Hello,

We build electronic typewriters and need a stepper motor that turns the type wheel, delivered with the hub that carries the wheel. We expect to take 100,000 a year and can pay about 9 euros each.

The wheel weighs 20 g and is 70 mm across. It must stop at 100 equal places a turn and travel at 300 steps a second. We need 85 mNm of holding torque from cold and 40 mNm at speed when warm. The board has a 12 V rail and four transistors that switch to ground. It can spare 8.2 W for the motor, which may be on continuously in office air of about 25 °C.

The carriage plate has a NEMA 17 pattern: a 22 mm centring hole and M3 clearance holes on a 31 mm square. The lower left hole is missing, and nothing may project there. A notch 6 mm wide runs from the centre hole out to 16 mm radius, so a fitted hub can pass. Once the motor is in, tools reach only the front of the plate. The bay is 48 mm square and 36 mm deep behind the plate, leads apart. The motor rides on the carriage, so keep it under 240 g.

The wheel has an 8.3 mm bore, and its back lies 13.8 mm in front of the motor's mounting face. Its 2.1 mm driving pin sits at 12 mm radius and reaches 2.5 mm behind the wheel. With the first winding on, the pin must rest 31° below level on the right, within half a degree. Users push wheels on with up to 40 N and may knock them sideways with 20 N.

Leads leave at the top, near the rear, and end in a plug for five 0.64 mm posts at 2.54 mm pitch. Protection is IP30.

We understand you have machining, moulding, casting, press and winding shops, and the usual suppliers of forgings, springs, powder metal, extrusions, rubber, boards and plating.

## Design

**A hundred stops behind a 42 mm face**

I start with the wheel. Its inertia is about ½ × 0.020 × 0.035² = 1.2 × 10⁻⁵ kg m², and a rotor that fits this frame adds little. With 40 mNm it gains about 2,900 rad/s², so it reaches 300 steps a second (18.8 rad/s) in some 7 ms. The torque asked for suits the job without gears, and gears would add play at the letters.

A claw-pole motor is the cheapest kind, but 100 steps need 50 magnet poles. Round a 22 mm rotor that is 1.4 mm a pole, too fine for strong poles. A hybrid needs only 25 teeth and one plain ring magnet, because four phase positions divide each 14.4° tooth pitch into 3.6° steps. I choose the hybrid.

The stator has eight poles of three teeth. Neighbouring tooth groups stand 43.2° and 46.8° apart in turn, which is 3 and 3¼ pitches. So the poles work in pairs, each pair a quarter pitch on from the last. The stack is 12 mm of 0.5 mm electrical steel: 20 square sheets and two round-cornered ones at each end. Half-shears and bonding varnish hold them together.

The rotor is two toothed halves, each 5.5 mm long, with a 19 × 12 × 2 mm samarium-cobalt ring between them. Laminated halves would also work, but the price aim favours one sintered piece used twice. Its pin hole lies a quarter pitch off the teeth, so turning one half over sets the two half a pitch apart. The shaft is 303 stainless and the pin is austenitic too, since magnetic steel there would short-circuit the magnet.

**Four switches and 8.2 W**

The board can only pull to ground, so each phase has two half windings and a common plus. That makes five leads. Each pole carries 2 × 135 turns of 0.125 mm wire. Four poles in series at 46.5 mm a turn take 25.1 m, and 25.1 × 0.0172 / 0.0123 = 35 ohm. A half winding draws 12 / 35 = 0.34 A, and two together turn 8.2 W into heat.

The outside of the case is about 87 cm². At 12 to 13 W/m²K that would mean a rise near 75 K, and warm wire draws less, so an unmounted motor's case stays below about 100 °C. I estimate under 115 °C in the winding and specify class B wire, good for 130 °C. The insulators are moulded in glass-filled PBT, one for each end of the stack, and stop 0.6 mm apart inside the slots.

**A gap of a tenth**

The bore is 22 mm and the rotor 21.8 mm, which leaves 0.1 mm a side. Everything that centres the rotor has to respect that.

A spigot in the stator bore is the obvious way to centre the end bells. But the rotor stands 0.5 mm out of the stack at each end, and there is only that 0.1 mm round it. So each bell has four corner lugs outside the stack. They reach 0.8 mm over it and fit round end sheets ground to 51.98 mm. Lugs, seat and bearing pocket are turned in one chucking, with the lugs within 0.02 mm of the pocket. The stack's bore and corners are likewise ground in one holding.

The bells are die-cast A380. Milling them from solid would waste metal and minutes at 100,000 a year, and the price won't carry that. Casting asks for 1.5° of draft outside, 2 to 3° inside and up to about 0.5 mm of stock on the machined faces.

Plain bushes would be cheaper than ball bearings, but their running clearance would come out of the air gap, while a spring can take up the play in ball bearings. I use two shielded 625 bearings, 22 mm apart. A 20 N knock at the hub's tip acts 23.4 mm in front of the front one, which carries 20 × 45.4 / 22 = 41 N of its static 380 N or so. The shaft's worst section is the 4.7 mm undercut at that bearing's rear edge, at 42 MPa, or some 85 with the notch, against a yield of at least 190.

A wave washer in the rear bell pushes the rotor forward with about 15 N. None, one or two shims match it to the stack's real height. The 40 N push flattens the washer, so the hub moves back 0.2 mm and then stands solid.

**Holding the case and the plate with the same screws**

The NEMA pattern puts mounting and case screws in the same corners. Tapping the front bell would mean threads in aluminium and a second set of screws. Instead, M3 screws run from the rear into steel nuts sunk in hexagonal pockets. Three are 40 mm long and stand 11 mm above the pads as studs, so the customer tightens nuts from the front. The fourth is 28 mm and ends 1 mm below its pad. Only four small pads, the pilot with its opening and a shallow recess round it need machining at the front.

**Getting the wheel's pin to 31°**

A flat or key would have to be cut at an exact angle to the rotor teeth. A set screw would find only a 1.05 mm wall. I press the hub on while the first winding holds the rotor and the press holds the arm's hole at its angle to the studs. This costs no extra piece, which serves the price.

The hub bore is 4.5 mm on a seat 0.007 to 0.020 mm larger. At the loosest, with 3 µm lost to roughness, the pressure is 0.004 / 4.5 × 100,000 × (1 − (4.5/6.6)²) = 48 MPa. Over 7.7 mm at a friction of 0.1 that holds 1.2 N m, against the motor's 0.085. At the tightest I estimate a press force of 3.3 kN, which the bearings mustn't feel. So the rear bell has an 8 mm hole through which the shaft is backed up.

The nose is turned steel and centres the wheel. Behind it sit a moulded acetal disc that the wheel rests on and a stamped steel arm that takes the pin. The arm is pressed on and staked.

**Leads out of a tight bell**

Eight pins in the rear insulator take the wire ends. An FR4 ring soldered on them joins the windings and takes the five leads. The ring is 0.8 mm thick. Leads and lacing cord then end 0.15 mm below the bell's ceiling, and a 1.6 mm board would foul it. The cord takes the pull, and an EPDM grommet closes the exit. The sleeve, crimp plug and contacts are bought.

**Closing it up**

The stack is bonded and ground, then insulated, wound and fitted with the ring, leads and grommet. The rotor halves are pinned and glued round the unmagnetised ring and pressed on the shaft, followed by spacer and bearings. The motor is built upward on the rear bell: washer, shim, stator, rotor, front bell, nuts, screws. Only then is it magnetised, so the loose rotor gathers no swarf. Hub, label, sleeve and plug come last. In service the whole motor is exchanged by three nuts and a plug, and its angle has to be set anew with a gauge. A sheet packed with each spare motor is to guide the exchange, and its first step is to switch off and let the old motor cool. The hub and bearings aren't meant to come off.

**Against the brief**

- 100 steps a turn: met, 25 teeth × 4.
- Holding 85 mNm cold: to be tested. I estimate 85, with no margin, falling to 62 hot.
- 40 mNm at 300 steps a second, warm: to be tested. I estimate 40, with no margin. If either torque falls short, stack and rotor must grow; the bay leaves 3.5 mm and the mass 29 g.
- 12 V, 8.2 W: to be tested. It holds at the nominal 35 ohm, with no margin for wire that comes out lower. Such wire needs more turns, which cost torque at speed, or more watts from the buyer's board.
- Continuous duty at 25 °C: to be tested. The case is too hot to touch unless the plate draws heat away. Once fitted it lies out of reach behind the plate, but whoever exchanges it takes hold of it. So the label is to read "Hot: let cool before removing". The exchange sheet says it first, because the label shows only once the motor leaves the plate. The winding and the nose that fingers reach must be measured in the bay. If either is too hot, the board has to lower the current at rest, which I must ask the buyer.
- NEMA 17 face, free lower left corner, front access: met; 22 mm pilot, screws on a 31 mm square, the fourth below its pad, nuts in front.
- Bay: met, 32.5 mm deep and 43.2 mm at the grommet, the widest place.
- Mass under 240 g: met, 211 g (stack 83, bells 47, rotor with shaft and hub 42, coils 11, small parts about 28).
- Wheel's back at 13.8 mm: met at rest, 14.3 less 0.5 for the pads; it gives 0.2 mm under the push.
- Wheel's bore and pin: met, 8.2 mm nose and 2.2 mm hole at 12 mm radius.
- Hub through the notch: met; the arm reaches 14.4 mm radius and is at most 5 mm wide outside the 22 mm hole.
- Pin angle within 0.5°: missed. Studs in 3.4 mm plate holes let the motor turn by 0.2 / 21.9, or 0.5° each way. So it has to be turned by its studs to a gauge at the arm's hole, with the first winding on, each time before its nuts are tightened. What the gauge takes level from has to be worked out: the motor fills the plate's centre hole and all three screw holes, and the notch's direction isn't given, so the buyer must name an edge or hole. The exchange sheet's step for the angle waits for that too. Within the motor I expect 0.2° at the hole, to be tested. The 2.1 mm pin has 0.1 mm of play in it, about 0.24° each way, which leaves 0.5 − 0.24 = 0.26° for gauge, friction, the pull of the nuts and a hole stamped too wide. Whether that is enough must be measured at the wheel's pin on mounted motors, with the widest holes among them.
- 40 N push: met; the rear bearing can take about 95 N along the shaft, a quarter of its static rating, and the loosest hub fit 1.2 N m / 2.25 mm = 530 N.
- 20 N sideways: to be tested. Shaft and bearings carry it, but at the worst fits the rotor has hardly any gap left to the stator.
- Plug and lead exit: met; five ways at 2.54 mm for 0.64 mm posts, exit in the rear bell's top.
- IP30: to be tested. The front opening and rear hole end at shielded bearings.
- 9 euros: not costed, which must be done before release. Die-cast bells, sintered halves, shared screws and the keyless hub serve it.

Two weak spots remain. If every fit and run-out is at its worst, I estimate they use 0.09 of the 0.10 mm air gap. The shaft's bending under the knock and the growth of the warm bearing pockets have yet to be worked out against the rest. If they exceed it, the fits must be closer or the gap wider. And at the tightest hub fit, the inner part of the collar's wall yields, so the hub can be pressed on only once.

The model below doesn't have the gauge for the angle, the exchange sheet or the label's wording yet.

design.py (build123d, millimetres) builds the pieces and their assembly, and ends with product, the parts list, where each made piece names the folder of its shop programs. Its other words: bodies: what moves as one, the first standing still; joins: how the copies of a body hold; joints: a tree, each at 0 in the pose drawn; flexible: thin and springy; cables: drawn only; order: each copy with the way it comes from, and how far; show: about six seconds of the product at work; set: formed after fitting; in_place: wound, tied or threaded where it sits; yearly: how many are made in a year; spec: the ratings, loads, sizes and flows of such a product; drives: what moves each axis; tools: tool points with their payload; tolerances: datums, sizes and fits that matter, by piece. Part 1 of 2:

FILE: design.py
"""Hybrid stepper motor, 42 mm flange, 100 steps a turn, five leads, with the hub of a type-wheel drive."""
from math import cos, radians, sin, tan

from build123d import *


# Case
SIDE, CORNER, CORNER_R = 42, 3.3, 0.6
BELL_H, EDGE_R = 9.5, 0.5
SCREW_PITCH, SCREW_HOLE = 31, 3.4
DRAFT_OUT, DRAFT_IN, DRAFT_PIN = 1.5, 3, 2
STOCK, PARTING = 0.5, -0.1  # cast on every face that is machined; the die parts in the seat's stock
ROOM_FLAT, ROOM_H, ROOM_R, CAST_R = 18.4, 7, 1.5, 0.8  # room for the coil ends
REGISTER_D, REGISTER_PLAY, LUG_H, LUG_GAP = 52, 0.02, 0.8, 32.6  # corner lugs that centre a bell on the stack
BOSS_D, BOSS_GAP = 20.4, 2  # boss round a bearing
LEAD_IN = 0.3

# Front bell
PAD_D, PAD_H = 10, 0.5
POCKET_AF, POCKET_R, POCKET_FLOOR = 5.65, 0.5, 6.2
PILOT_D, PILOT_H, PILOT_CHAMFER = 22, 2, 0.5  # NEMA 17 pilot, h8
OPENING_D, OPENING_CHAMFER = 13, 0.7
RECESS_D, RECESS_DEPTH, RELIEF_D, RELIEF_DEPTH = 27, 0.5, 24, 0.9

# Rear bell
HEAD_SEAT_D, HEAD_SEAT = 6.6, 7
CAP_D, CAP_H, CAP_HOLE = 21, 1, 8  # the shaft is backed up through this hole when the hub is pressed on
NOTCH_W, KEEPER_W, KEEPER_Y, KEEPER_H = 10.4, 13, 19.4, 7.6  # lead outlet
GROMMET_TOP, GROMMET_HEAD = 22.2, 5.5
GROMMET_SLOT, GROMMET_GRIP, GROMMET_FLARE = 1, 1.9, 2  # the slot is a quarter narrower than the leads and grips them

# Stator: eight poles of three teeth; the tooth groups stand 43.2 and 46.8 degrees apart in turn
SHEET, SHEETS, END_SHEETS = 0.5, 20, 2
STACK = SHEET * (SHEETS + 2 * END_SHEETS)
POLES, POLE_W, YOKE, SHOE_BACK, SLOT_R = 8, 4, 3, 12.8, 0.3
PEG_D, PEG_H, PEG_AT = 1.5, 0.25, (18.3, 11.3)  # eight half-shears lock each sheet into the next
BORE_D, AIR_GAP = 22, 0.1
COAXIAL = 0.02  # the zone for a bell's register about its bearing pocket, which sets the air gap
GRIND = 0.1  # left on the faces that are ground
TEETH, TOOTH_W, STATOR_GROOVE, ROTOR_GROOVE = 25, 1.15, 0.9, 1.2
INDEX_D, INDEX_AT = 0.8, 13.4  # each sheet lies a quarter turn on from the last, so every fourth notch lines up
POLE_STEP, TOOTH_STEP = 360 / POLES, 360 / TEETH
TOOTH_SHIFT = (POLE_STEP - 3 * TOOTH_STEP) / 2
GROOVE_W = round(BORE_D / 2 * radians(TOOTH_STEP) - TOOTH_W, 1)
SLOT_BACK = SIDE / 2 - YOKE

# Winding: 2 x 135 turns of 0.125 mm on each pole, 46.5 mm a turn; four in series give 35 ohm from the common to each end.
# Two opposite needles wind a phase, each one half of it in a single run from pin to pin.
WIRE, WIRE_D, TURNS = 0.125, 0.145, 135  # bare and over the enamel; the turns fill 55% of the coil's 8 mm2
NEEDLE_LANE = 1.2  # stays free along the middle of each slot for a needle of 0.8
LINER, LINER_PLAY, LINER_DRAFT, LINER_R = 0.9, 0.1, 0.5, 0.25
LINER_H, RING_AT = STACK / 2 - 0.3, 4.4
GUIDE_D, GUIDE_H = 1.3, 5.2  # front posts, round which the wire runs from pole to pole
POST_D, POST_H, PIN_AT, WRAP_ROOM = 2.3, 3.2, 18, 5  # rear posts for the terminal pins, with a gap in the wall for wrapping
PIN_D, PIN_L, PIN_DEPTH, WRAP_H = 0.6, 5, 2.2, 0.8  # each wire end is wrapped five times round its pin
COIL_BUILD, COIL_PLAY = 2.7, 0.05  # the winding's greatest thickness
HALF_OHMS, VOLTS = 35, 12
RUNNING_NM, HOLDING_NM = 0.04, 0.085  # calculated for two phases on: hot at 300 steps a second, and cold at rest
WALL_OUT, GUARD_IN, BED_W = SLOT_BACK - LINER_PLAY, SHOE_BACK + LINER_PLAY, POLE_W + 2 * (LINER_PLAY + LINER)
WALL_IN, GUARD_OUT, BED_R, COIL_TOP = WALL_OUT - LINER, GUARD_IN + LINER, LINER - 0.2, LINER + COIL_BUILD

# Terminal ring
RING_FLAT, RING_R, RING_HOLE, RING_T = 17.8, 1, 21.6, 0.8  # its hole clears the rear bearing's boss
PIN_HOLE, LEAD_HOLE = 0.9, 0.7
LEAD_PAD_AT, LEAD_PAD_PITCH = 12, 1.6  # the joints stand between boss and guard, away from the winding
TIE_AT, TIE_W, TIE_T, TIE_HOLE, KNOT_D = 15.8, 0.8, 0.3, 1.2, 1.2  # two turns of cord lash the leads to the ring

# Rotor
SHAFT_D, SHAFT_OUT, SHAFT_CHAMFER = 5, 18.5, 0.3  # ground to k5 under the bearings and h6 outside
JOURNAL_BAND = [0, 0.006]  # under the bearings, up to the top of k5
SHAFT_COLLAR_D, UNDERCUT_W, UNDERCUT = 7, 0.8, 0.15  # the collar stops the rotor and the front bearing
CENTRE_D = 1.6  # centre hole in the rear end
HALF_L, ROTOR_BORE, ROTOR_PRESS, ROTOR_LEAD = 5.5, 5.5, 0.02, 0.5  # fit H6/p6
CLOCK_D, CLOCK_L, CLOCK_AT = 1.5, 12, 5  # a spring pin through both halves sets their teeth half a pitch apart
MAGNET_D, MAGNET_BORE, MAGNET_T = 19, 12, 2  # the magnet drives 1.2 T through the teeth
PIP_D, PIP_H, PIP_PLAY = 1.6, 0.5, 0.1  # four pips on each half centre the magnet
SPACER_D, SPACER_BORE, SPACER_H = 8, 5.2, 2
BEARING_D, BEARING_W, INNER_RING_D, SHIELD_BORE, SHIELD_D = 16, 5, 8.5, 9, 13.8  # ISO 15 size 625, clearance C3
BALL_D, BALL_CIRCLE = 2.8, 10.4
WASHER_D, WASHER_BORE, SHIM_T = 15.7, 12, 0.2  # none, one or two shims set the preload to the stack's height
WAVE_T, WAVE_H, WAVE_FREE, WAVES = 0.2, 0.4, 0.7, 3  # drawn as fitted; pushed flat it bears 1240 MPa and springs back
ROTOR_D = BORE_D - 2 * AIR_GAP
ROTOR_L = 2 * HALF_L + MAGNET_T
FRONT_FLOOR = (ROTOR_L - STACK) / 2 + SPACER_H + BEARING_W  # depth of a bearing pocket from the stack
REAR_FLOOR = FRONT_FLOOR + SHIM_T + WAVE_H
SHAFT_L = SHAFT_OUT + BELL_H + STACK + FRONT_FLOOR + SHAFT_CHAMFER
ROTOR_AT = SHAFT_CHAMFER + BEARING_W + SPACER_H  # from the rear end
SHAFT_COLLAR_AT = ROTOR_AT + ROTOR_L

# Hub, measured from the shoulder of its nose
HUB_AT = 14.3
HUB_BORE, HUB_PRESS, BORE_CHAMFER = 4.5, 0.02, 0.3  # fit H6/r5; the bore's chamfer stops on a cone of the shaft
STUB_PLAY, STUB_CHAMFER = 0.03, 0.15  # the shaft's end guides the hub on, and leaves the nose unstrained
NOSE_D, NOSE_STEP, NECK_D, NECK_END, TIP_D, TIP_SINK, NOSE_H, NOSE_R = 8.2, 1.4, 7.8, 3, 6.2, 5.7, 4.6, 3
SEAT_D, SEAT_PRESS, COLLAR_D, COLLAR_L = 7, 0.03, 6.6, 8.3  # the arm's fit is H6/p7
DISC_D, DISC_T, DISH_D, DISH_FLOOR_D, DISH_DEPTH = 18, 1.2, 14.6, 13, 0.4
DISC_PRESS, DISC_NIP = 0.08, 0.03  # the disc is tight on its seat, and squeezed between shoulder and arm
ARM_T, ARM_REACH, ARM_END_R, ARM_HOLE, ARM_SINK, ARM_ROOT_W, ARM_BLEND, ARM_ANGLE = 1.2, 12, 2.4, 2.2, 2.7, 5.6, 3, -31
LIP_D, LIP_H = 7.7, 0.4  # staked over the arm
SEAT_L, DISC_BORE = DISC_T - DISC_NIP + ARM_T, SEAT_D + SEAT_PRESS - DISC_PRESS

# Fasteners and label
SCREW_D, LONG_SCREW, SHORT_SCREW = 3, 40, 28
LONG_HEAD_D, SHORT_HEAD_D, HEAD_H = 6, 5.6, 2.4  # DIN 7985 and ISO 7045 pan heads
NUT_AF, NUT_H = 5.5, 2.4  # ISO 4032; the long screws run on through their nuts as mounting studs
LABEL_L, LABEL_W, LABEL_T, LABEL_R, LABEL_AT = 33, 7.6, 0.1, 1.5, 4.2

# Harness
LEAD_D, LEAD_PITCH, LEADS = 1.3, 1.5, 5  # 26 AWG in cross-linked PE for 125 C (UL 3266)
LEAD_LEVEL = RING_AT + RING_T + 0.7
LEAD_CREST, LEAD_ARCH = 10.6, 3.4  # along the heading from the grommet, and above the case
SLEEVE_D, SLEEVE_WALL, HEADING = 7, 0.4, -30
MOUTH, MOUTH_SLOPE = (25.1, 41.3), -36  # along the heading from the grommet, and above the floor
SLEEVE_END, PLUG_AT = 72, 86
PLUG_PITCH, PLUG_L, PLUG_W, PLUG_H, PLUG_FLOOR = 2.54, 12.7, 13.2, 4.85, 1.2  # KK 2695 housing for 0.64 mm square posts
CAVITY_W, CAVITY_H, CONTACT_L = 2, 3.2, 10

BASE = (Align.CENTER, Align.CENTER, Align.MIN)
SCREW_PLACES = [Rot(0, 0, 90 * k) * Pos(SCREW_PITCH / 2, SCREW_PITCH / 2) for k in range(4)]
NUT_PLACES = [place * Rot(0, 0, 15) for place in SCREW_PLACES]  # a flat faces the corner
PEG_PLACES = [Rot(0, 0, 90 * k) * Pos(PEG_AT[0], side * PEG_AT[1]) for k in range(4) for side in (-1, 1)]
PIN_PLACES = [Rot(0, 0, (pole + 0.5) * POLE_STEP) * Pos(PIN_AT, 0) for pole in range(POLES)]  # in the corner after each pole
TIE_SPAN = LEADS * LEAD_D
TIE_PLACES = [Pos(side * (TIE_SPAN + TIE_W) / 2, TIE_AT) for side in (-1, 1)]


def polar(radius, angle):
    return radius * cos(radians(angle)), radius * sin(radians(angle))


def case_outline():
    with BuildSketch() as outline:
        Rectangle(SIDE, SIDE)
        chamfer(outline.vertices(), CORNER)
        fillet(outline.vertices(), CORNER_R)
    return outline.sketch


def octagon(flat, radius=0):
    with BuildSketch() as outline:
        RegularPolygon(flat, POLES, major_radius=False, rotation=POLE_STEP / 2)
        if radius:
            fillet(outline.vertices(), radius)
    return outline.sketch


def section(*points):
    """Half a section through the axis, from (radius, z) points."""
    with BuildSketch(Plane.XZ) as half:
        Polygon(*points, align=None)
    return half.sketch


def core_pin(d, start, end, draft=DRAFT_IN):
    """Half the section of a die's pin: d across at start, thinner toward end."""
    return section((0, start), (d / 2, start), (d / 2 - abs(end - start) * tan(radians(draft)), end), (0, end))


def round_edge(builder, z):
    """The circle about the axis at that height."""
    return [edge for edge in builder.edges().filter_by(GeomType.CIRCLE) if edge.is_closed and (edge.arc_center - Vector(0, 0, z)).length < 0.01]


# Bells: z = 0 is the seat on the stack, +z points outward.

def bell_room():
    with BuildPart() as room:
        with BuildSketch(Plane.XY.offset(-STOCK)):
            add(octagon(ROOM_FLAT, ROOM_R))
        extrude(amount=STOCK + ROOM_H, taper=DRAFT_IN)
        revolve(core_pin(BOSS_D + 0.5, ROOM_H, BOSS_GAP), Axis.Z, mode=Mode.SUBTRACT)
        fillet(room.edges().group_by(Axis.Z)[-1], CAST_R)
    return room.part


def bell_block():
    """The outside of a bell, drafted both ways from the parting."""
    with BuildPart() as block:
        for end in (BELL_H, -LUG_H - STOCK):
            with BuildSketch(Plane.XY.offset(PARTING)):
                add(case_outline())
            extrude(amount=end - PARTING, taper=DRAFT_OUT)
    return block.part


def bell_blank(floor):
    """What both castings share: shell, lugs, bearing boss and screw holes."""
    with BuildPart() as bell:
        add(bell_block())
        fillet(bell.edges().group_by(Axis.Z)[-1], EDGE_R)
        with BuildSketch(Plane.XY.offset(-STOCK)):
            Circle(REGISTER_D / 2 - STOCK)
            Rectangle(2 * SIDE, LUG_GAP)
            Rectangle(LUG_GAP, 2 * SIDE)
        extrude(amount=-LUG_H, mode=Mode.SUBTRACT)
        add(bell_room(), mode=Mode.SUBTRACT)
        revolve(core_pin(BEARING_D - STOCK, 0, floor - STOCK, DRAFT_PIN), Axis.Z, mode=Mode.SUBTRACT)
        fillet(round_edge(bell, floor - STOCK), CAST_R)
        with BuildSketch(Plane.XY.offset(HEAD_SEAT)):
            with Locations(SCREW_PLACES):
                Circle(SCREW_HOLE / 2)
        extrude(amount=-BELL_H, taper=-DRAFT_PIN, mode=Mode.SUBTRACT)
    return bell.part


def turned_seats(floor):
    """Lug tops, register, seat and bearing pocket (H7), cut in one chucking."""
    register, pocket, above = REGISTER_D / 2, BEARING_D / 2, -LUG_H - 2 * STOCK
    return section((0, above), (SIDE, above), (SIDE, -LUG_H), (register + LEAD_IN, -LUG_H), (register, LEAD_IN - LUG_H), (register, 0),
                   (pocket + LEAD_IN, 0), (pocket + LEAD_IN, BOSS_GAP), (pocket, BOSS_GAP + LEAD_IN), (pocket, floor), (0, floor))


def front_casting():
    top = BELL_H + PAD_H + PILOT_H + STOCK
    with BuildPart() as bell:
        add(bell_blank(FRONT_FLOOR))
        with BuildSketch(Plane.XY.offset(BELL_H - EDGE_R)):
            with Locations(SCREW_PLACES):
                Circle(PAD_D / 2)
        extrude(amount=EDGE_R + PAD_H + STOCK, taper=DRAFT_OUT)
        with BuildSketch(Plane.XY.offset(POCKET_FLOOR)) as pockets:
            with Locations(NUT_PLACES):
                RegularPolygon(POCKET_AF / 2, 6, major_radius=False)
            fillet(pockets.vertices(), POCKET_R)
        extrude(amount=top - POCKET_FLOOR, taper=-DRAFT_PIN, mode=Mode.SUBTRACT)
        revolve(core_pin(PILOT_D + 2 * STOCK, BELL_H, top, DRAFT_OUT), Axis.Z)
        fillet(round_edge(bell, BELL_H), CAST_R)
        revolve(core_pin(OPENING_D - STOCK, top, BOSS_GAP, DRAFT_PIN), Axis.Z, mode=Mode.SUBTRACT)
    return bell.part


def make_front_bell():
    pads = BELL_H + PAD_H
    top, opening, pilot = pads + PILOT_H, OPENING_D / 2, PILOT_D / 2
    with BuildPart() as bell:
        add(front_casting())
        revolve(turned_seats(FRONT_FLOOR), Axis.Z, mode=Mode.SUBTRACT)
        revolve(section((0, FRONT_FLOOR), (opening + LEAD_IN, FRONT_FLOOR), (opening, FRONT_FLOOR + LEAD_IN),
                        (opening, top - OPENING_CHAMFER), (opening + OPENING_CHAMFER, top), (pilot - PILOT_CHAMFER, top),
                        (pilot, top - PILOT_CHAMFER), (pilot, BELL_H - RELIEF_DEPTH), (RELIEF_D / 2, BELL_H - RELIEF_DEPTH),
                        (RELIEF_D / 2, BELL_H - RECESS_DEPTH), (RECESS_D / 2, BELL_H - RECESS_DEPTH), (RECESS_D / 2, pads),
                        (SIDE, pads), (SIDE, top + 1), (0, top + 1)), Axis.Z, mode=Mode.SUBTRACT)
    return bell.part


def lead_notch():
    """Way out for the leads: a notch through the wall, wider inside for the grommet's flange."""
    with BuildPart() as notch:
        with BuildSketch(Plane.XY.offset(-STOCK)):
            with Locations((0, KEEPER_Y)):
                Rectangle(KEEPER_W, YOKE, align=(Align.CENTER, Align.MAX))
        extrude(amount=STOCK + KEEPER_H, taper=DRAFT_PIN)
        with BuildSketch(Plane.XY.offset(-STOCK)):
            with Locations((0, ROOM_FLAT)):
                Rectangle(NOTCH_W, 2 * YOKE, align=(Align.CENTER, Align.MIN))
        extrude(amount=STOCK + BELL_H, taper=DRAFT_PIN)
    return notch.part


def rear_casting():
    with BuildPart() as bell:
        add(bell_blank(REAR_FLOOR))
        revolve(core_pin(CAP_D, BELL_H, BELL_H + CAP_H, 45), Axis.Z)
        revolve(core_pin(CAP_HOLE, BELL_H + CAP_H, BOSS_GAP), Axis.Z, mode=Mode.SUBTRACT)
        with BuildSketch(Plane.XY.offset(HEAD_SEAT)):
            with Locations(SCREW_PLACES):
                Circle(HEAD_SEAT_D / 2)
        extrude(amount=BELL_H - HEAD_SEAT, taper=-DRAFT_IN, mode=Mode.SUBTRACT)
        add(lead_notch(), mode=Mode.SUBTRACT)
    return bell.part


def make_rear_bell():
    with BuildPart() as bell:
        add(rear_casting())
        revolve(turned_seats(REAR_FLOOR), Axis.Z, mode=Mode.SUBTRACT)
    return bell.part


def make_grommet():
    inner, width = SLOT_BACK + 0.1, LEADS * LEAD_PITCH
    low, high = LEAD_LEVEL - GROMMET_SLOT / 2, LEAD_LEVEL + GROMMET_SLOT / 2
    with BuildPart() as grommet:
        add(lead_notch())
        with BuildSketch(Plane.YZ):
            Polygon((inner, 0), (SIDE / 2, 0), (SIDE / 2, BELL_H - GROMMET_HEAD), (GROMMET_TOP, BELL_H - GROMMET_HEAD),
                    (GROMMET_TOP, BELL_H), (inner, BELL_H), align=None)
        extrude(amount=KEEPER_W, both=True, mode=Mode.INTERSECT)
        with BuildSketch(Plane.YZ):
            Polygon((inner, low), (GROMMET_TOP, low), (GROMMET_TOP, high + GROMMET_FLARE), (inner + GROMMET_GRIP, high), (inner, high), align=None)
        extrude(amount=width / 2, both=True, mode=Mode.SUBTRACT)
    return grommet.part


# Stator: z = 0 is an end of the stack, +z points outward.

def tooth_centre(pole):
    return pole * POLE_STEP + TOOTH_SHIFT * (-1) ** pole


def slot_corners(pole):
    """The winding slot after a pole, from its mouth round to its mouth."""
    def flank(k, side):
        edge = tooth_centre(k) - k * POLE_STEP + side * (TOOTH_STEP + TOOTH_STEP * TOOTH_W / (TOOTH_W + GROOVE_W) / 2)
        points = [polar(BORE_D / 2 - 1, edge), (SHOE_BACK, SHOE_BACK * tan(radians(edge))), (SHOE_BACK, side * POLE_W / 2), (SLOT_BACK, side * POLE_W / 2)]
        return [Vector(p).rotate(Axis.Z, k * POLE_STEP) for p in points]

    back = Vector(polar(SLOT_BACK / cos(radians(POLE_STEP / 2)), (pole + 0.5) * POLE_STEP))
    return [(p.X, p.Y) for p in (*flank(pole, 1), back, *flank(pole + 1, -1)[::-1])]


def stator_grooves():
    """Centre lines of the round-ended grooves between the teeth."""
    angles = [tooth_centre(k) + side * TOOTH_STEP / 2 for k in range(POLES) for side in (-1, 1)]
    return [(polar(BORE_D / 2 - 1, a), polar(BORE_D / 2 + STATOR_GROOVE - GROOVE_W / 2, a)) for a in angles]


def rotor_grooves():
    """The teeth lie a quarter pitch off the pin hole on +x, so a half that is turned over stands half a pitch on."""
    angles = [(k + 0.25) * TOOTH_STEP for k in range(TEETH)]
    return [(polar(ROTOR_D / 2 + 1, a), polar(ROTOR_D / 2 - ROTOR_GROOVE + GROOVE_W / 2, a)) for a in angles]


def groove(start, end):
    with BuildSketch() as outline:
        SlotCenterPoint(tuple((Vector(start) + Vector(end)) / 2), end, GROOVE_W)
    return outline.sketch


def winding_slot(pole):
    with BuildSketch() as slot:
        Polygon(*slot_corners(pole), align=None)
        fillet(slot.vertices(), SLOT_R)
    return slot.sketch


def stator_sheet():
    with BuildSketch() as sheet:
        add(case_outline())
        add([winding_slot(pole) for pole in range(POLES)], mode=Mode.SUBTRACT)
        add([groove(*ends) for ends in stator_grooves()], mode=Mode.SUBTRACT)
        Circle(BORE_D / 2, mode=Mode.SUBTRACT)
        with Locations(SCREW_PLACES):
            Circle(SCREW_HOLE / 2, mode=Mode.SUBTRACT)
    return sheet.sketch


def end_sheet():
    with BuildSketch() as sheet:
        add(stator_sheet())
        Circle((REGISTER_D - REGISTER_PLAY) / 2, mode=Mode.INTERSECT)
    return sheet.sketch


def interlocking(sheet):
    """A sheet with its half-shears: pits below, pegs above."""
    with BuildPart() as lamination:
        extrude(sheet, SHEET)
        with Locations(PEG_PLACES):
            Cylinder(PEG_D / 2, SHEET + PEG_H, align=BASE)
            Cylinder(PEG_D / 2, PEG_H, align=BASE, mode=Mode.SUBTRACT)
    return lamination.part


def make_stator_lamination():
    with BuildSketch() as sheet:
        add(stator_sheet())
        with Locations((-SIDE / 2, INDEX_AT)):
            Circle(INDEX_D / 2, mode=Mode.SUBTRACT)
    return interlocking(sheet.sketch)


def make_end_lamination():
    return interlocking(end_sheet())


def make_closing_lamination():
    """The last sheet of the stack takes the pegs in holes, and leaves a flat face for the rear bell."""
    with BuildPart() as lamination:
        extrude(end_sheet(), SHEET)
        with Locations(PEG_PLACES):
            Hole(PEG_D / 2)
    return lamination.part


def outer_wall():
    with BuildSketch() as wall:
        add(octagon(WALL_OUT))
        add(octagon(WALL_IN), mode=Mode.SUBTRACT)
    return wall.sketch


def guards():
    """Behind the shoes: they hold the turns back from the rotor, right up to the needle's lanes."""
    with BuildSketch() as outline:
        add(octagon(GUARD_OUT))
        add(octagon(GUARD_IN), mode=Mode.SUBTRACT)
        with PolarLocations(GUARD_OUT, POLES, POLE_STEP / 2):
            Rectangle(GUARD_OUT, NEEDLE_LANE, mode=Mode.SUBTRACT)
        fillet(outline.vertices(), LINER_R)
    return outline.sketch


def coil_former(wall_h, post_d):
    """What both insulators share: slot liners, outer wall with a post in each corner, guards and beds."""
    with BuildPart() as insulator:
        with BuildSketch() as liners:
            add(outer_wall())
            with PolarLocations((GUARD_IN + WALL_OUT) / 2, POLES):
                Rectangle(WALL_OUT - GUARD_IN, BED_W)
            add(guards())
            with PolarLocations(SHOE_BACK, POLES):
                Rectangle(SHOE_BACK, POLE_W + 2 * LINER_PLAY, mode=Mode.SUBTRACT)
            fillet([v for v in liners.vertices() if Vector(v).length > WALL_IN], LINER_R)
        extrude(amount=-LINER_H, taper=LINER_DRAFT)
        with BuildSketch() as wall:
            add(outer_wall())
            with Locations(PIN_PLACES):
                Circle(post_d / 2)
            fillet(wall.vertices(), LINER_R)
        extrude(amount=wall_h, taper=LINER_DRAFT)
        extrude(guards(), RING_AT, taper=LINER_DRAFT)
        for pole in range(POLES):  # beds, rounded for the wire
            with BuildSketch(Plane.YZ.rotated((0, 0, pole * POLE_STEP)).offset(GUARD_IN + LINER / 2)) as bed:
                Rectangle(BED_W, LINER, align=(Align.CENTER, Align.MIN))
                fillet(bed.vertices().group_by(Axis.Y)[-1], BED_R)
            extrude(amount=WALL_OUT - GUARD_OUT)
    return insulator.part


def make_coil_insulator():
    with BuildPart() as insulator:
        add(coil_former(COIL_TOP, GUIDE_D))
        with BuildSketch(Plane.XY.offset(COIL_TOP)):
            with Locations(PIN_PLACES):
                Circle(GUIDE_D / 2 - 0.05)
        extrude(amount=GUIDE_H - COIL_TOP, taper=LINER_DRAFT)
    return insulator.part


def make_terminal_insulator():
    with BuildPart() as insulator:
        add(coil_former(RING_AT, POST_D))
        with BuildSketch(Plane.XY.offset(POST_H)):
            with Locations(PIN_PLACES):
                Rectangle(WRAP_ROOM, WRAP_ROOM)
        extrude(amount=RING_AT, taper=-DRAFT_IN, mode=Mode.SUBTRACT)
        with Locations((0, 0, POST_H)), Locations(PIN_PLACES):
            Hole(PIN_D / 2, PIN_DEPTH)
    return insulator.part


def make_terminal_pin():
    # The knurl on its foot, which bites into the socket, is drawn plain
    with BuildPart() as pin:
        Cylinder(PIN_D / 2, PIN_L, align=BASE)
        chamfer(pin.edges().filter_by(GeomType.CIRCLE), PIN_D / 4)
    return pin.part


def make_coil():
    """On the pole at +x. One end of a half winding leaves it, and is wrapped round the pin in the next corner."""
    # The turns are drawn as one body
    slope, lane = tan(radians(POLE_STEP / 2)), NEEDLE_LANE / 2 / cos(radians(POLE_STEP / 2))
    first, full, last = GUARD_OUT + COIL_PLAY, (BED_W / 2 + COIL_BUILD + lane) / slope, WALL_IN - COIL_PLAY
    length, pin, level = STACK + 2 * LINER, PIN_PLACES[0].position, POST_H + 2 * WIRE_D
    with BuildPart() as coil:
        for x in (first, full, last):
            build = min(x * slope - lane - BED_W / 2, COIL_BUILD)
            with BuildSketch(Plane.YZ.offset(x)):
                with Locations((0, -STACK / 2)):
                    RectangleRounded(BED_W + 2 * build, length + 2 * build, BED_R + build)
        loft(ruled=True)
        with BuildSketch(Plane.YZ):
            with Locations((0, -STACK / 2)):
                RectangleRounded(BED_W, length, BED_R)
        extrude(amount=SIDE, mode=Mode.SUBTRACT)
        with BuildSketch(Plane.XZ):  # wire end
            with Locations((pin.X, level)):
                Circle(WIRE_D / 2)
        extrude(amount=-pin.Y)
        with Locations((pin.X, pin.Y, level - WIRE_D)):  # wrap
            Cylinder(PIN_D / 2 + WIRE_D, WRAP_H, align=BASE)
            Cylinder(PIN_D / 2 + 0.01, WRAP_H, align=BASE, mode=Mode.SUBTRACT)
    return coil.part


def lead_places():
    return [((k - LEADS // 2) * LEAD_PAD_PITCH, LEAD_PAD_AT) for k in range(LEADS)]


def ring_outline():
    with BuildSketch() as outline:
        add(octagon(RING_FLAT, RING_R))
        Circle(RING_HOLE / 2, mode=Mode.SUBTRACT)
        with Locations(TIE_PLACES):
            Circle(TIE_HOLE / 2, mode=Mode.SUBTRACT)
    return outline.sketch


def make_terminal_ring():
    with BuildPart() as ring:
        extrude(ring_outline(), RING_T)
        with Locations(PIN_PLACES):
            Hole(PIN_HOLE / 2)
        with Locations(lead_places()):
            Hole(LEAD_HOLE / 2)
    return ring.part


def make_lacing_cord():
    """Round the row of leads and through the ring, whose underside is z = 0."""
    # Its turns are drawn as one band
    height = LEAD_LEVEL + LEAD_D / 2 - RING_AT
    with BuildPart() as cord:
        with BuildSketch(Plane.XZ) as loop:
            with Locations((0, height / 2)):
                Rectangle(TIE_SPAN + 2 * TIE_T, height + 2 * TIE_T)
                fillet(loop.vertices(), 2 * TIE_T)
                Rectangle(TIE_SPAN, height, mode=Mode.SUBTRACT)
        extrude(amount=TIE_W / 2, both=True)
        with Locations(((TIE_SPAN + KNOT_D + TIE_T) / 2, 0, LEAD_LEVEL - RING_AT)):
            Sphere(KNOT_D / 2)
    return cord.part


# Rotor

def shaft_rear():
    """Rear journal and rotor seat as (radius, z), from the rear end to the collar's undercut."""
    journal, seat, start = SHAFT_D / 2, (ROTOR_BORE + ROTOR_PRESS) / 2, ROTOR_AT + LEAD_IN
    return [(journal - SHAFT_CHAMFER, 0), (journal, SHAFT_CHAMFER), (journal, start), (seat, start + ROTOR_LEAD), (seat, SHAFT_COLLAR_AT - UNDERCUT_W)]


def shaft_front():
    """Front journal, stop cone, hub seat and stub as (radius, z), from the collar's undercut to the front end."""
    journal, seat, stub = SHAFT_D / 2, (HUB_BORE + HUB_PRESS) / 2, (HUB_BORE - STUB_PLAY) / 2
    shoulder = SHAFT_L - SHAFT_OUT + HUB_AT
    cone = shoulder - COLLAR_L + HUB_BORE / 2 + BORE_CHAMFER  # its tip, on the axis
    return [(journal, SHAFT_COLLAR_AT + SPACER_H + UNDERCUT_W), (journal, cone - journal), (seat, cone - seat), (seat, shoulder - LEAD_IN),
            (stub, shoulder), (stub, SHAFT_L - STUB_CHAMFER), (stub - STUB_CHAMFER, SHAFT_L)]


def make_shaft():
    rear, front = shaft_rear(), shaft_front()
    with BuildPart() as shaft:
        revolve(section((0, 0), *rear, (rear[-1][0] - UNDERCUT, rear[-1][1]), (rear[-1][0] - UNDERCUT, SHAFT_COLLAR_AT),
                        (SHAFT_D / 2 - UNDERCUT, SHAFT_COLLAR_AT), (SHAFT_D / 2 - UNDERCUT, front[0][1]), *front, (0, SHAFT_L)), Axis.Z)
        with Locations((0, 0, SHAFT_COLLAR_AT)):
            Cylinder(SHAFT_COLLAR_D / 2, SPACER_H, align=BASE)
        Cone(CENTRE_D / 2, 0, CENTRE_D / 2, align=BASE, mode=Mode.SUBTRACT)
    return shaft.part


def rotor_outline(across):
    with BuildSketch() as outline:
        Circle(across / 2)
        add([groove(*ends) for ends in rotor_grooves()], mode=Mode.SUBTRACT)
    return outline.sketch


def rotor_rim():
    """The ground tops of the teeth as (radius, z), with the lead-in for the stator's bore."""
    return [(ROTOR_D / 2 - LEAD_IN, 0), (ROTOR_D / 2, ROTOR_LEAD), (ROTOR_D / 2, HALF_L)]


def rotor_blank(stock):
    """A half as sintered, with that stock on teeth and bore; z = 0 is its outer face."""
    bore = ROTOR_BORE / 2
    with BuildPart() as half:
        extrude(rotor_outline(ROTOR_D + 2 * stock), HALF_L)
        revolve(section((0, 0), (bore + LEAD_IN, 0), (bore, LEAD_IN), (bore - stock, LEAD_IN), (bore - stock, HALF_L - LEAD_IN),
                        (bore, HALF_L - LEAD_IN), (bore + LEAD_IN, HALF_L), (0, HALF_L)), Axis.Z, mode=Mode.SUBTRACT)
        with Locations((CLOCK_AT, 0)):
            Hole(CLOCK_D / 2)
        with BuildSketch(Plane.XY.offset(HALF_L)):
            with PolarLocations((MAGNET_BORE - PIP_D) / 2 - PIP_PLAY, 4, 45):
                Circle(PIP_D / 2)
        extrude(amount=PIP_H, taper=12)
    return half.part


def make_rotor_half():
    rim = rotor_rim()
    with BuildPart() as half:
        add(rotor_blank(GRIND))
        revolve(section(*rim, (BORE_D, HALF_L), (BORE_D, 0)), Axis.Z, mode=Mode.SUBTRACT)
        Hole(ROTOR_BORE / 2)
    return half.part


def make_spring_pin():
    with BuildPart() as pin:
        add(plain_ring(CLOCK_D, CLOCK_D - 0.6, CLOCK_L))
        chamfer(pin.edges().filter_by(GeomType.CIRCLE).sort_by(SortBy.RADIUS)[-2:], 0.2)
        with Locations((CLOCK_D / 2, 0)):  # slot
            Box(CLOCK_D, 0.15, CLOCK_L, align=BASE, mode=Mode.SUBTRACT)
    return pin.part


def plain_ring(outside, bore, height):
    with BuildPart() as ring:
        Cylinder(outside / 2, height, align=BASE)
        Hole(bore / 2)
    return ring.part


def make_magnet():
    return plain_ring(MAGNET_D, MAGNET_BORE, MAGNET_T)


def make_spacer():
    return plain_ring(SPACER_D, SPACER_BORE, SPACER_H)


def make_shim():
    return plain_ring(WASHER_D, WASHER_BORE, SHIM_T)


def make_inner_ring():
    with BuildPart() as ring:
        add(plain_ring(INNER_RING_D, SHAFT_D, BEARING_W))
        with Locations((0, 0, BEARING_W / 2)):  # raceway
            Torus(BALL_CIRCLE / 2, BALL_D / 2 + 0.02, mode=Mode.SUBTRACT)
    return ring.part


def make_outer_ring():
    with BuildPart() as ring:
        add(plain_ring(BEARING_D, SHIELD_BORE, BEARING_W))
        chamfer(ring.edges().filter_by(GeomType.CIRCLE).sort_by(SortBy.RADIUS)[-2:], LEAD_IN)
        with Locations((0, 0, 0), (0, 0, BEARING_W)):  # the shields lie below the faces
            Cylinder(SHIELD_D / 2, 0.3, mode=Mode.SUBTRACT)
        with Locations((0, 0, BEARING_W / 2)):  # the balls are drawn as one ring
            Torus(BALL_CIRCLE / 2, BALL_D / 2)
    return ring.part


def make_wave_washer():
    rise, steps = (WAVE_H - WAVE_T) / 2, range(0, 360, 10)
    with BuildPart() as washer:
        rims = [Edge.make_spline([Vector(*polar(d / 2, a), rise * (1 + cos(radians(WAVES * a)))) for a in steps], periodic=True)
                for d in (WASHER_BORE, WASHER_D)]
        add(Solid.extrude(Face.make_surface_from_curves(*rims), (0, 0, WAVE_T)))
    return washer.part


# Hub: z = 0 is the shoulder of the nose.

def nose_profile():
    """Outside of the nose from the shoulder to the start of its rounded tip, as (radius, z)."""
    return [(NOSE_D / 2, 0), (NOSE_D / 2, NOSE_STEP), (NECK_D / 2, NOSE_STEP), (NECK_D / 2, NECK_END)]


def collar_profile(staked):
    """Outside of the collar and of the seat for disc and arm, from the rear end to the shoulder. Before staking, the lip's metal lengthens the seat."""
    collar, seat, lip = COLLAR_D / 2, (SEAT_D + SEAT_PRESS) / 2, LIP_D / 2
    end = -SEAT_L - LIP_H * (lip ** 2 - collar ** 2) / (seat ** 2 - collar ** 2)
    middle = [(collar, -SEAT_L - LIP_H), (lip, -SEAT_L - LIP_H), (lip, -SEAT_L), (seat, -SEAT_L)] if staked else [(collar, end - LEAD_IN), (seat, end + LEAD_IN)]
    return [(collar - LEAD_IN, -COLLAR_L), (collar, LEAD_IN - COLLAR_L), *middle, (seat, 0)]


def make_hub_nose(staked=True):
    with BuildPart() as nose:
        with BuildSketch(Plane.XZ):
            with BuildLine():
                Polyline((TIP_D / 2, NOSE_H), (0, NOSE_H), (0, -COLLAR_L), *collar_profile(staked), *nose_profile())
                RadiusArc((NECK_D / 2, NECK_END), (TIP_D / 2, NOSE_H), -NOSE_R)
            make_face()
        revolve(axis=Axis.Z)
        with Locations((0, 0, NOSE_H)):
            CounterSinkHole(HUB_BORE / 2, TIP_SINK / 2, counter_sink_angle=90)
        chamfer(min(round_edge(nose, -COLLAR_L), key=lambda edge: edge.radius), BORE_CHAMFER)
    return nose.part


def make_hub_disc():
    lean = DISC_T * tan(radians(1))
    with BuildPart() as disc:
        revolve(section((DISC_BORE / 2, -DISC_T), (DISC_D / 2, -DISC_T), (DISC_D / 2 - lean, 0), (DISH_D / 2, 0), (DISH_FLOOR_D / 2, -DISH_DEPTH),
                        (NOSE_D / 2, 0), (DISC_BORE / 2, 0)), Axis.Z)
    return disc.part


def arm_outline():
    with BuildSketch() as outline:
        Circle(DISC_D / 2)
        Polygon((ARM_REACH / 2, -ARM_ROOT_W / 2), (ARM_REACH, -ARM_END_R), (ARM_REACH, ARM_END_R), (ARM_REACH / 2, ARM_ROOT_W / 2), align=None)
        fillet(outline.vertices().filter_by_position(Axis.X, ARM_REACH / 2, DISC_D / 2 - 0.1), ARM_BLEND)
        with Locations((ARM_REACH, 0)):
            Circle(ARM_END_R)
    return outline.sketch


def make_drive_arm():
    with BuildPart() as arm:
        extrude(arm_outline(), ARM_T)
        Hole(SEAT_D / 2)
        with Locations((ARM_REACH, 0, ARM_T)):  # takes the type wheel's driving pin
            CounterSinkHole(ARM_HOLE / 2, ARM_SINK / 2, counter_sink_angle=90)
    return arm.part


# Fasteners, label and harness

def pan_screw(length, head):
    r = SCREW_D / 2
    with BuildPart() as screw:
        with BuildSketch(Plane.XZ):
            with BuildLine():
                Polyline((r, HEAD_H), (0, HEAD_H), (0, -length), (r - 0.35, -length), (r, 0.35 - length), (r, 0), (head / 2, 0), (head / 2, 1))
                RadiusArc((head / 2, 1), (r, HEAD_H), -1.5)
            make_face()
        revolve(axis=Axis.Z)
        for turn in (0, 90):  # cross recess
            with BuildSketch(Plane.XY.offset(HEAD_H)):
                Rectangle(SCREW_D, 0.7, rotation=turn)
            with BuildSketch(Plane.XY.offset(0.8)):
                Rectangle(1, 0.6, rotation=turn)
            loft(mode=Mode.SUBTRACT)
    return screw.part


def make_long_screw():
    return pan_screw(LONG_SCREW, LONG_HEAD_D)


def make_short_screw():
    return pan_screw(SHORT_SCREW, SHORT_HEAD_D)


def make_nut():
    flat = NUT_AF / 2
    with BuildPart() as nut:
        with BuildSketch():
            RegularPolygon(flat, 6, major_radius=False)
        extrude(amount=NUT_H)
        revolve(section((SCREW_D / 2, 0), (flat - 0.05, 0), (flat + 0.5, 0.35), (flat + 0.5, NUT_H - 0.35), (flat - 0.05, NUT_H), (SCREW_D / 2, NUT_H)),
                Axis.Z, mode=Mode.INTERSECT)
    return nut.part


def make_label():
    with BuildPart() as label:
        with BuildSketch():
            RectangleRounded(LABEL_W, LABEL_L, LABEL_R)
        extrude(amount=LABEL_T)
    return label.part


def sleeve_path():
    """In the harness's own frame: x along its heading, z above the floor."""
    down = polar(1, MOUTH_SLOPE)
    return Edge.make_spline([Vector(MOUTH[0], 0, MOUTH[1]), Vector(SLEEVE_END, 0, SLEEVE_D / 2 + 0.2)], [Vector(down[0], 0, down[1]), Vector(1, 0, -0.05)])


def make_sleeve():
    path = sleeve_path()
    with BuildPart() as sleeve:
        with BuildSketch(Plane(path @ 0, x_dir=(0, 1, 0), z_dir=path % 0)):
            Circle(SLEEVE_D / 2)
            Circle(SLEEVE_D / 2 - SLEEVE_WALL, mode=Mode.SUBTRACT)
        sweep(path=path)
    return sleeve.part


def make_plug():
    """The leads come in at x = 0."""
    with BuildPart() as plug:
        Box(PLUG_L, PLUG_W, PLUG_H, align=(Align.MIN, Align.CENTER, Align.MIN))
        with BuildSketch(Plane.XZ):  # locking ramp
            Polygon((PLUG_L - 4, PLUG_H), (PLUG_L - 1, PLUG_H), (PLUG_L - 3, PLUG_H + 0.9), align=None)
        extrude(amount=PLUG_PITCH * 1.5, both=True)
        with Locations((PLUG_L - 3, 0, PLUG_H)):  # polarising ribs
            with GridLocations(0, PLUG_W - 1, 1, 2):
                Box(6, 1, 1, align=BASE)
        with BuildSketch(Plane.YZ):  # cavities
            with Locations((0, PLUG_H / 2)), GridLocations(PLUG_PITCH, 0, LEADS, 1):
                Rectangle(CAVITY_W, CAVITY_H)
        extrude(amount=PLUG_L - PLUG_FLOOR, mode=Mode.SUBTRACT)
        with BuildSketch(Plane.YZ):  # ways for the posts
            with Locations((0, PLUG_H / 2)), GridLocations(PLUG_PITCH, 0, LEADS, 1):
                Rectangle(1, 1)
        extrude(amount=PLUG_L, mode=Mode.SUBTRACT)
    return plug.part


def make_contact():
    """Crimp barrel at x = 0, then the box that takes the post."""
    with BuildPart() as contact:
        with BuildSketch(Plane.YZ):
            Circle(LEAD_D / 2 + 0.2)
        extrude(amount=CONTACT_L / 2)
        with BuildSketch(Plane.YZ.offset(CONTACT_L / 2)):
            Rectangle(CAVITY_W, CAVITY_H)
        extrude(amount=CONTACT_L / 2)
        with BuildSketch(Plane.YZ.offset(CONTACT_L / 2 + 0.3)):
            Rectangle(0.64, 0.64)
        extrude(amount=CONTACT_L / 2, mode=Mode.SUBTRACT)
        with BuildSketch(Plane.YZ):
            Circle(LEAD_D / 2)
        extrude(amount=CONTACT_L / 4, mode=Mode.SUBTRACT)
    return contact.part


# The motor lies on its side with the shaft toward -x; x = 0 is the flange face.
FLANGE = Location(Plane((0, 0, SIDE / 2), x_dir=(0, -1, 0), z_dir=(-1, 0, 0)))
FRONT = FLANGE * Pos(0, 0, -BELL_H)
REAR = FRONT * Pos(0, 0, -STACK) * Rot(0, 180, 0)
HUB = FLANGE * Pos(0, 0, HUB_AT) * Rot(0, 0, ARM_ANGLE)
ROTOR = REAR * Pos(0, 0, -STACK / 2) * Rot(0, 0, TOOTH_SHIFT + TOOTH_STEP / 4)  # its teeth stand under phase A
HARNESS = Pos(BELL_H + STACK + LEAD_LEVEL, 0, 0) * Rot(0, 0, HEADING)
CONTACT_PLACES = [HARNESS * Pos(PLUG_AT + PLUG_L - PLUG_FLOOR - CONTACT_L, (k - LEADS // 2) * PLUG_PITCH, PLUG_H / 2) for k in range(LEADS)]


def stop(frame, point, heading):
    at = (frame * Pos(point)).position
    return ["housing", list(at), list(((frame * Pos(Vector(point) + Vector(heading))).position - at).normalized())]


def link_way(start, end, tier):
    """The winding's wire at the front of the stator: from one coil to another, on top of the wall and outside the posts between."""
    post, level = PIN_PLACES[0].position, COIL_TOP + (1 + 1.5 * tier) * WIRE_D
    outside, on_coil = post.X + GUIDE_D / 2 + WIRE_D / 2, post.X - 2 * tier * WIRE_D
    points = [(start, on_coil, POLE_W / 2, COIL_TOP + WIRE_D / 2),
              *[(pole + step, outside, post.Y * (1 - 2 * step), level) for pole in range(start, end) for step in (0, 1)],
              (end, on_coil, -POLE_W / 2, COIL_TOP + WIRE_D / 2)]
    return [stop(REAR * Rot(0, 0, pole * POLE_STEP), (x, y, -STACK - height), (0, 1, 0)) for pole, x, y, height in points]


def lead_way(k):
    """From its pad under the lacing, through the grommet, over the back and through the sleeve to its contact."""
    (x, y), across, tier, path = lead_places()[k], k - LEADS // 2, 0.75 * (-1) ** k, sleeve_path()
    return [stop(REAR, (x, y, LEAD_LEVEL), (0, 1, 0)),
            stop(REAR, (across * LEAD_D, TIE_AT, LEAD_LEVEL), (0, 1, 0)),
            stop(REAR, (across * LEAD_PITCH, KEEPER_Y, LEAD_LEVEL), (0, 1, 0)),
            stop(REAR, (across * LEAD_PITCH, GROMMET_TOP, LEAD_LEVEL + 1.1), (0, 1, 0.9)),
            stop(HARNESS, (LEAD_CREST, across * 1.2, SIDE + LEAD_ARCH + tier), (1, 0, 0)),
            *[stop(HARNESS, path @ t + Vector(0, across * 0.8, 0) + (path % t).cross(Vector(0, tier, 0)), path % t) for t in (0, 0.25, 0.5, 0.75, 1)],
            stop(HARNESS, (PLUG_AT, across * PLUG_PITCH, PLUG_H / 2), (1, 0, 0)),
            stop(CONTACT_PLACES[k], (CONTACT_L / 4, 0, 0), (1, 0, 0))]

if __name__ == "__main__":
    stator_lamination, end_lamination, rotor_half = make_stator_lamination(), make_end_lamination(), make_rotor_half()
    coil, pin, inner_ring, outer_ring = make_coil(), make_terminal_pin(), make_inner_ring(), make_outer_ring()
    long_screw, nut, contact = make_long_screw(), make_nut(), make_contact()
    bearings = [end * Pos(0, 0, FRONT_FLOOR - BEARING_W) for end in (FRONT, REAR)]
    heads = [REAR * Pos(0, 0, HEAD_SEAT) * place for place in SCREW_PLACES]
    assembly = Compound(children=[
        FRONT * make_front_bell(),  # Front bell-1
        REAR * make_rear_bell(),  # Rear bell-1
        *[REAR * Pos(0, 0, SHEET * k - STACK) * end_lamination for k in range(END_SHEETS)],  # End lamination
        *[REAR * Pos(0, 0, SHEET * (END_SHEETS + k) - STACK) * Rot(0, 0, 90 * (k - 1)) * stator_lamination for k in range(SHEETS)],  # Stator lamination
        *[REAR * Pos(0, 0, SHEET * (k - END_SHEETS)) * end_lamination for k in range(END_SHEETS - 1)],  # End lamination
        REAR * Pos(0, 0, -SHEET) * make_closing_lamination(),  # Closing lamination-1
        FRONT * make_coil_insulator(),  # Coil insulator-1
        REAR * make_terminal_insulator(),  # Terminal insulator-1
        *[REAR * Pos(0, 0, POST_H - PIN_DEPTH) * place * pin for place in PIN_PLACES],  # Terminal pin
        *[REAR * Rot(0, 0, pole * POLE_STEP) * coil for pole in range(POLES)],  # Coil
        REAR * Pos(0, 0, RING_AT) * make_terminal_ring(),  # Terminal ring-1
        REAR * Pos(0, TIE_AT, RING_AT) * make_lacing_cord(),  # Lacing cord-1
        REAR * make_grommet(),  # Grommet-1
        FLANGE * Pos(0, 0, SHAFT_OUT - SHAFT_L) * make_shaft(),  # Shaft-1
        *[ROTOR * Rot(over, 0, 0) * Pos(0, 0, -ROTOR_L / 2) * rotor_half for over in (0, 180)],  # Rotor half
        ROTOR * Pos(0, 0, -MAGNET_T / 2) * make_magnet(),  # Magnet-1
        ROTOR * Pos(CLOCK_AT, 0, -CLOCK_L / 2) * make_spring_pin(),  # Spring pin-1
        ROTOR * Pos(0, 0, ROTOR_L / 2) * make_spacer(),  # Spacer-1
        *[place * inner_ring for place in bearings],  # Bearing inner ring
        *[place * outer_ring for place in bearings],  # Bearing outer ring
        REAR * Pos(0, 0, FRONT_FLOOR) * make_shim(),  # Shim-1
        REAR * Pos(0, 0, FRONT_FLOOR + SHIM_T) * make_wave_washer(),  # Wave washer-1
        *[place * long_screw for place in heads[:3]],  # Long screw
        heads[3] * make_short_screw(),  # Short screw-1
        *[FRONT * Pos(0, 0, POCKET_FLOOR) * place * nut for place in NUT_PLACES],  # Nut
        HUB * make_hub_nose(),  # Hub nose-1
        HUB * make_hub_disc(),  # Hub disc-1
        HUB * Pos(0, 0, -SEAT_L) * make_drive_arm(),  # Drive arm-1
        FRONT * Pos(SIDE / 2, 0, PARTING) * Rot(0, 90 - DRAFT_OUT, 0) * Pos(-LABEL_AT, 0, 0) * make_label(),  # Label-1
        HARNESS * make_sleeve(),  # Sleeve-1
        HARNESS * Pos(PLUG_AT, 0, 0) * make_plug(),  # Plug-1
        *[place * contact for place in CONTACT_PLACES],  # Contact
    ])


def copies(name, count, first=1):
    return [f"{name}-{k}" for k in range(first, first + count)]


def one_by_one(names, way, travel):
    return [{"put": [name], "from": way, "travel": travel} for name in names]


def skin(d, z, angle=0):
    """A point on a round face about a piece's axis."""
    return [*polar(d / 2, angle), z]


FORE, AFT, UP = [-1, 0, 0], [1, 0, 0], [0, 0, 1]
ALONG_HARNESS = [*polar(1, HEADING), 0]
stator_stack = [*copies("End lamination", END_SHEETS), *copies("Stator lamination", SHEETS),
                *copies("End lamination", END_SHEETS - 1, END_SHEETS + 1), "Closing lamination-1"]
halves, coils, pins = copies("Rotor half", 2), copies("Coil", POLES), copies("Terminal pin", POLES)
links = [*[(pole, pole + 1, tier) for pole in range(0, POLES, 2) for tier in (0, 1)], *[(pole, pole + 3, 0) for pole in range(1, POLES, 2)]]
screws, nuts = [*copies("Long screw", 3), "Short screw-1"], copies("Nut", 4)
PLUG = "KK 2.54 crimp plug 2695, 5 ways, with ramp, ribs and tinned contacts, 2.5 A"
lug, pocket = skin(REGISTER_D, (LEAD_IN - LUG_H) / 2, POLE_STEP), skin(BEARING_D, FRONT_FLOOR - BEARING_W / 2)
bell_fits = {"datums": [[SIDE / 2 - 1, 0, 0], pocket], "features": [{"at": pocket, "size": "H7"}, {"at": lug, "size": "H7", "position": COAXIAL}]}
sheet_fits = {"features": [{"at": skin(REGISTER_D - REGISTER_PLAY, SHEET / 2, POLE_STEP), "size": "h6"},
                           {"at": skin(BORE_D, SHEET / 2, TOOTH_SHIFT), "size": "H7"}]}

product = {
    "name": "Hybrid stepper motor, 42 mm, 3.6 degrees, with type-wheel hub",
    "yearly": 100000,
    "pieces": {
        "Front bell": {"folder": "front_bell", "material": "aluminium A380", "finish": "aluminium"},
        "Rear bell": {"folder": "rear_bell", "material": "aluminium A380", "finish": "aluminium"},
        "Stator lamination": {"folder": "stator_lamination", "material": "electrical steel M400-50A", "finish": "steel"},
        "End lamination": {"folder": "end_lamination", "material": "electrical steel M400-50A", "finish": "steel"},
        "Closing lamination": {"folder": "closing_lamination", "material": "electrical steel M400-50A", "finish": "steel"},
        "Coil insulator": {"folder": "coil_insulator", "material": "PBT-GF30", "finish": "#e8e2cc plastic"},
        "Terminal insulator": {"folder": "terminal_insulator", "material": "PBT-GF30", "finish": "#e8e2cc plastic"},
        "Terminal pin": {"bought": f"terminal pin {PIN_D} x {PIN_L}, tinned, pointed, with a knurled foot", "material": "phosphor bronze", "finish": "tin", "grams": 0.012},
        # Only the wire is bought: the maker winds it onto the poles and varnishes it
        "Coil": {"bought": f"solderable enamelled copper wire {WIRE} mm, class B, 2 x {TURNS} turns wound on the pole, 2 x {HALF_OHMS / 4} ohm, 0.34 A",
                 "material": "copper", "finish": "copper", "grams": 1.4},
        "Lacing cord": {"bought": "braided polyester lacing cord 0.4 mm", "material": "fabric", "finish": "#e8e2cc fabric", "grams": 0.01, "flexible": True},
        "Terminal ring": {"folder": "terminal_ring", "material": "FR4", "finish": "green plastic"},
        "Grommet": {"folder": "grommet", "material": "rubber EPDM", "finish": "grey rubber"},
        "Shaft": {"folder": "shaft", "material": "stainless steel 303", "finish": "stainless steel"},
        "Rotor half": {"folder": "rotor_half", "material": "sintered steel", "finish": "steel"},
        "Magnet": {"bought": f"samarium-cobalt ring magnet {MAGNET_D} x {MAGNET_BORE} x {MAGNET_T}, 1.0 T, oriented along its axis, supplied unmagnetised",
                   "material": "samarium-cobalt", "finish": "dark grey paint", "grams": 2.8},
        "Spring pin": {"bought": f"ISO 8752 slotted spring pin {CLOCK_D} x {CLOCK_L}, austenitic stainless", "material": "stainless steel 304",
                       "finish": "stainless steel", "grams": 0.1},
        "Spacer": {"folder": "spacer", "material": "PA6-GF30", "finish": "#e8e2cc plastic"},
        "Bearing inner ring": {"bought": "BEARING 625"},
        "Bearing outer ring": {"bought": "BEARING 625"},
        "Shim": {"folder": "shim", "material": "stainless spring steel 301", "finish": "stainless steel"},
        "Wave washer": {"bought": f"wave washer for 16 mm bearings, {WASHER_D} x {WASHER_BORE} x {WAVE_T}, free height {WAVE_FREE}, 15 N at {WAVE_H}",
                        "material": "spring steel", "finish": "blackened steel", "grams": 0.1, "flexible": True},
        "Long screw": {"bought": f"DIN 7985 pan head screw M3 x {LONG_SCREW}, 8.8, zinc plated", "material": "steel", "finish": "zinc steel", "grams": 2.1,
                       "threads": [{"male": True, "d": SCREW_D, "pitch": 0.5, "from": [0, 0, 0], "to": [0, 0, -LONG_SCREW]}]},
        "Short screw": {"bought": f"ISO7045 M3x{SHORT_SCREW}"},
        "Nut": {"bought": "ISO4032 M3"},
        # Bright-drawn bar, yield 520 MPa; its press fit is elastic-plastic to DIN 7190
        "Hub nose": {"folder": "hub_nose", "material": "structural steel S355", "finish": "nickel", "set": True},
        "Hub disc": {"folder": "hub_disc", "material": "acetal (POM)", "finish": "black plastic"},
        "Drive arm": {"folder": "drive_arm", "material": "structural steel S355", "finish": "zinc steel"},
        "Label": {"folder": "label", "material": "PET", "finish": "#dcdcdc plastic"},
        "Sleeve": {"bought": "PVC insulating sleeving 7 x 0.4", "material": "PVC", "finish": "black plastic", "grams": 0.7, "flexible": True},
        # Housing and contacts are sold apart, and the maker crimps the contacts and latches them in
        "Plug": {"bought": PLUG, "material": "PA6", "finish": "white plastic", "grams": 0.6},
        "Contact": {"bought": PLUG, "material": "phosphor bronze", "finish": "tin", "grams": 0.1},
    },
    "bodies": {
        "housing": ["Front bell-1"],
        "rotor": ["Shaft-1", *halves, "Magnet-1", "Spring pin-1", "Spacer-1", *copies("Bearing inner ring", 2), "Hub nose-1", "Hub disc-1", "Drive arm-1"],
    },
    "joins": [
        *[[a, b, "glue"] for a, b in zip(stator_stack, stator_stack[1:])],  # bonding varnish, cured with the pegs in their pits
        *[["Magnet-1", name, "glue"] for name in halves],  # epoxy, cured on the shaft
        *[["Spring pin-1", name, "press"] for name in halves],
        *[[name, "Shaft-1", "press"] for name in (*halves, *copies("Bearing inner ring", 2), "Hub nose-1")],
        *[[name, "Hub nose-1", "press"] for name in ("Hub disc-1", "Drive arm-1")],
        ["Hub nose-1", "Drive arm-1", "stake"],
        *[[name, "Terminal insulator-1", "press"] for name in pins],
        *[[coil, name, "solder"] for coil, name in zip(coils, pins)],
        *[[name, "Terminal ring-1", "solder"] for name in pins],
        ["Lacing cord-1", "Terminal ring-1", "tie"],
        ["Label-1", "Front bell-1", "glue"],
    ],
    # The seats for rotor, hub and arm are drawn at the top of their bands, and the bores at the bottom of theirs.
    "tolerances": {
        "Shaft": {"features": [*[{"at": skin(SHAFT_D, z), "size": JOURNAL_BAND} for z in (BEARING_W / 2, SHAFT_COLLAR_AT + SPACER_H + BEARING_W / 2)],
                               {"at": skin(ROTOR_BORE + ROTOR_PRESS, ROTOR_AT + ROTOR_L / 2), "size": "h6"},
                               {"at": skin(HUB_BORE + HUB_PRESS, SHAFT_L - SHAFT_OUT + HUB_AT - COLLAR_L / 2), "size": "h5"}]},
        "Rotor half": {"features": [{"at": skin(ROTOR_BORE, HALF_L / 2), "size": "H6"}, {"at": skin(ROTOR_D, HALF_L / 2, -TOOTH_STEP / 4), "size": "h6"}]},
        "Hub nose": {"features": [{"at": skin(HUB_BORE, -COLLAR_L / 2), "size": "H6"}, {"at": skin(SEAT_D + SEAT_PRESS, -SEAT_L / 2), "size": "h7", "ra": 0.8}]},
        "Drive arm": {"features": [{"at": skin(SEAT_D, ARM_T / 2), "size": "H6"}]},
        "Front bell": bell_fits, "Rear bell": bell_fits, "End lamination": sheet_fits, "Closing lamination": sheet_fits,
    },
    "joints": [{"name": "shaft", "type": "hinge", "on": "housing", "moves": "rotor", "at": list(FLANGE.position), "axis": FORE}],
    "drives": [{"joint": "shaft", "by": ["Stator lamination-6", "Rotor half-1"], "rated": RUNNING_NM, "peak": HOLDING_NM, "speed": 1080}],
    # The type wheel is centred on the nose and driven at the arm's hole, where its mass is listed
    "tools": [{"on": "Drive arm-1", "at": list((HUB * Pos(ARM_REACH, 0, -DISC_T)).position), "payload_kg": 0.02}],
    # Supply: one rail, 8 to 12 V, 0.69 A at most, from the host's unipolar driver through the plug.
    # Lead 5, black: common, to plus and to pins 2, 4, 6 and 8.
    # Leads 1 to 4: A, B, A' and B', 35 ohm and 0.34 A each, switched to ground by the host's four transistors.
    # A runs from pin 5 over coils 5, 6, 1, 2 to pin 2, and A' from pin 1 over coils 1, 2, 5, 6 to pin 6;
    # B runs from pin 3 over coils 3, 4, 7, 8 to pin 8, and B' from pin 7 over coils 7, 8, 3, 4 to pin 4.
    # Each is wound one way on its first two poles and the other way on its last two.
    # Two phases on at 12 V make 8.2 W, which leaves through the case: the winding stays under 115 C of its 130.
    # The motor has no brake, encoder, sensor or stop button; the host stops it by cutting the pulses.
    "cables": [*[{"d": LEAD_D, "finish": f"{colour} plastic", "through": lead_way(k)} for k, colour in enumerate(("grey", "white", "light grey", "#efe9c0", "black"))],
               *[{"d": WIRE_D, "finish": "copper", "through": link_way(*link)} for link in links]],
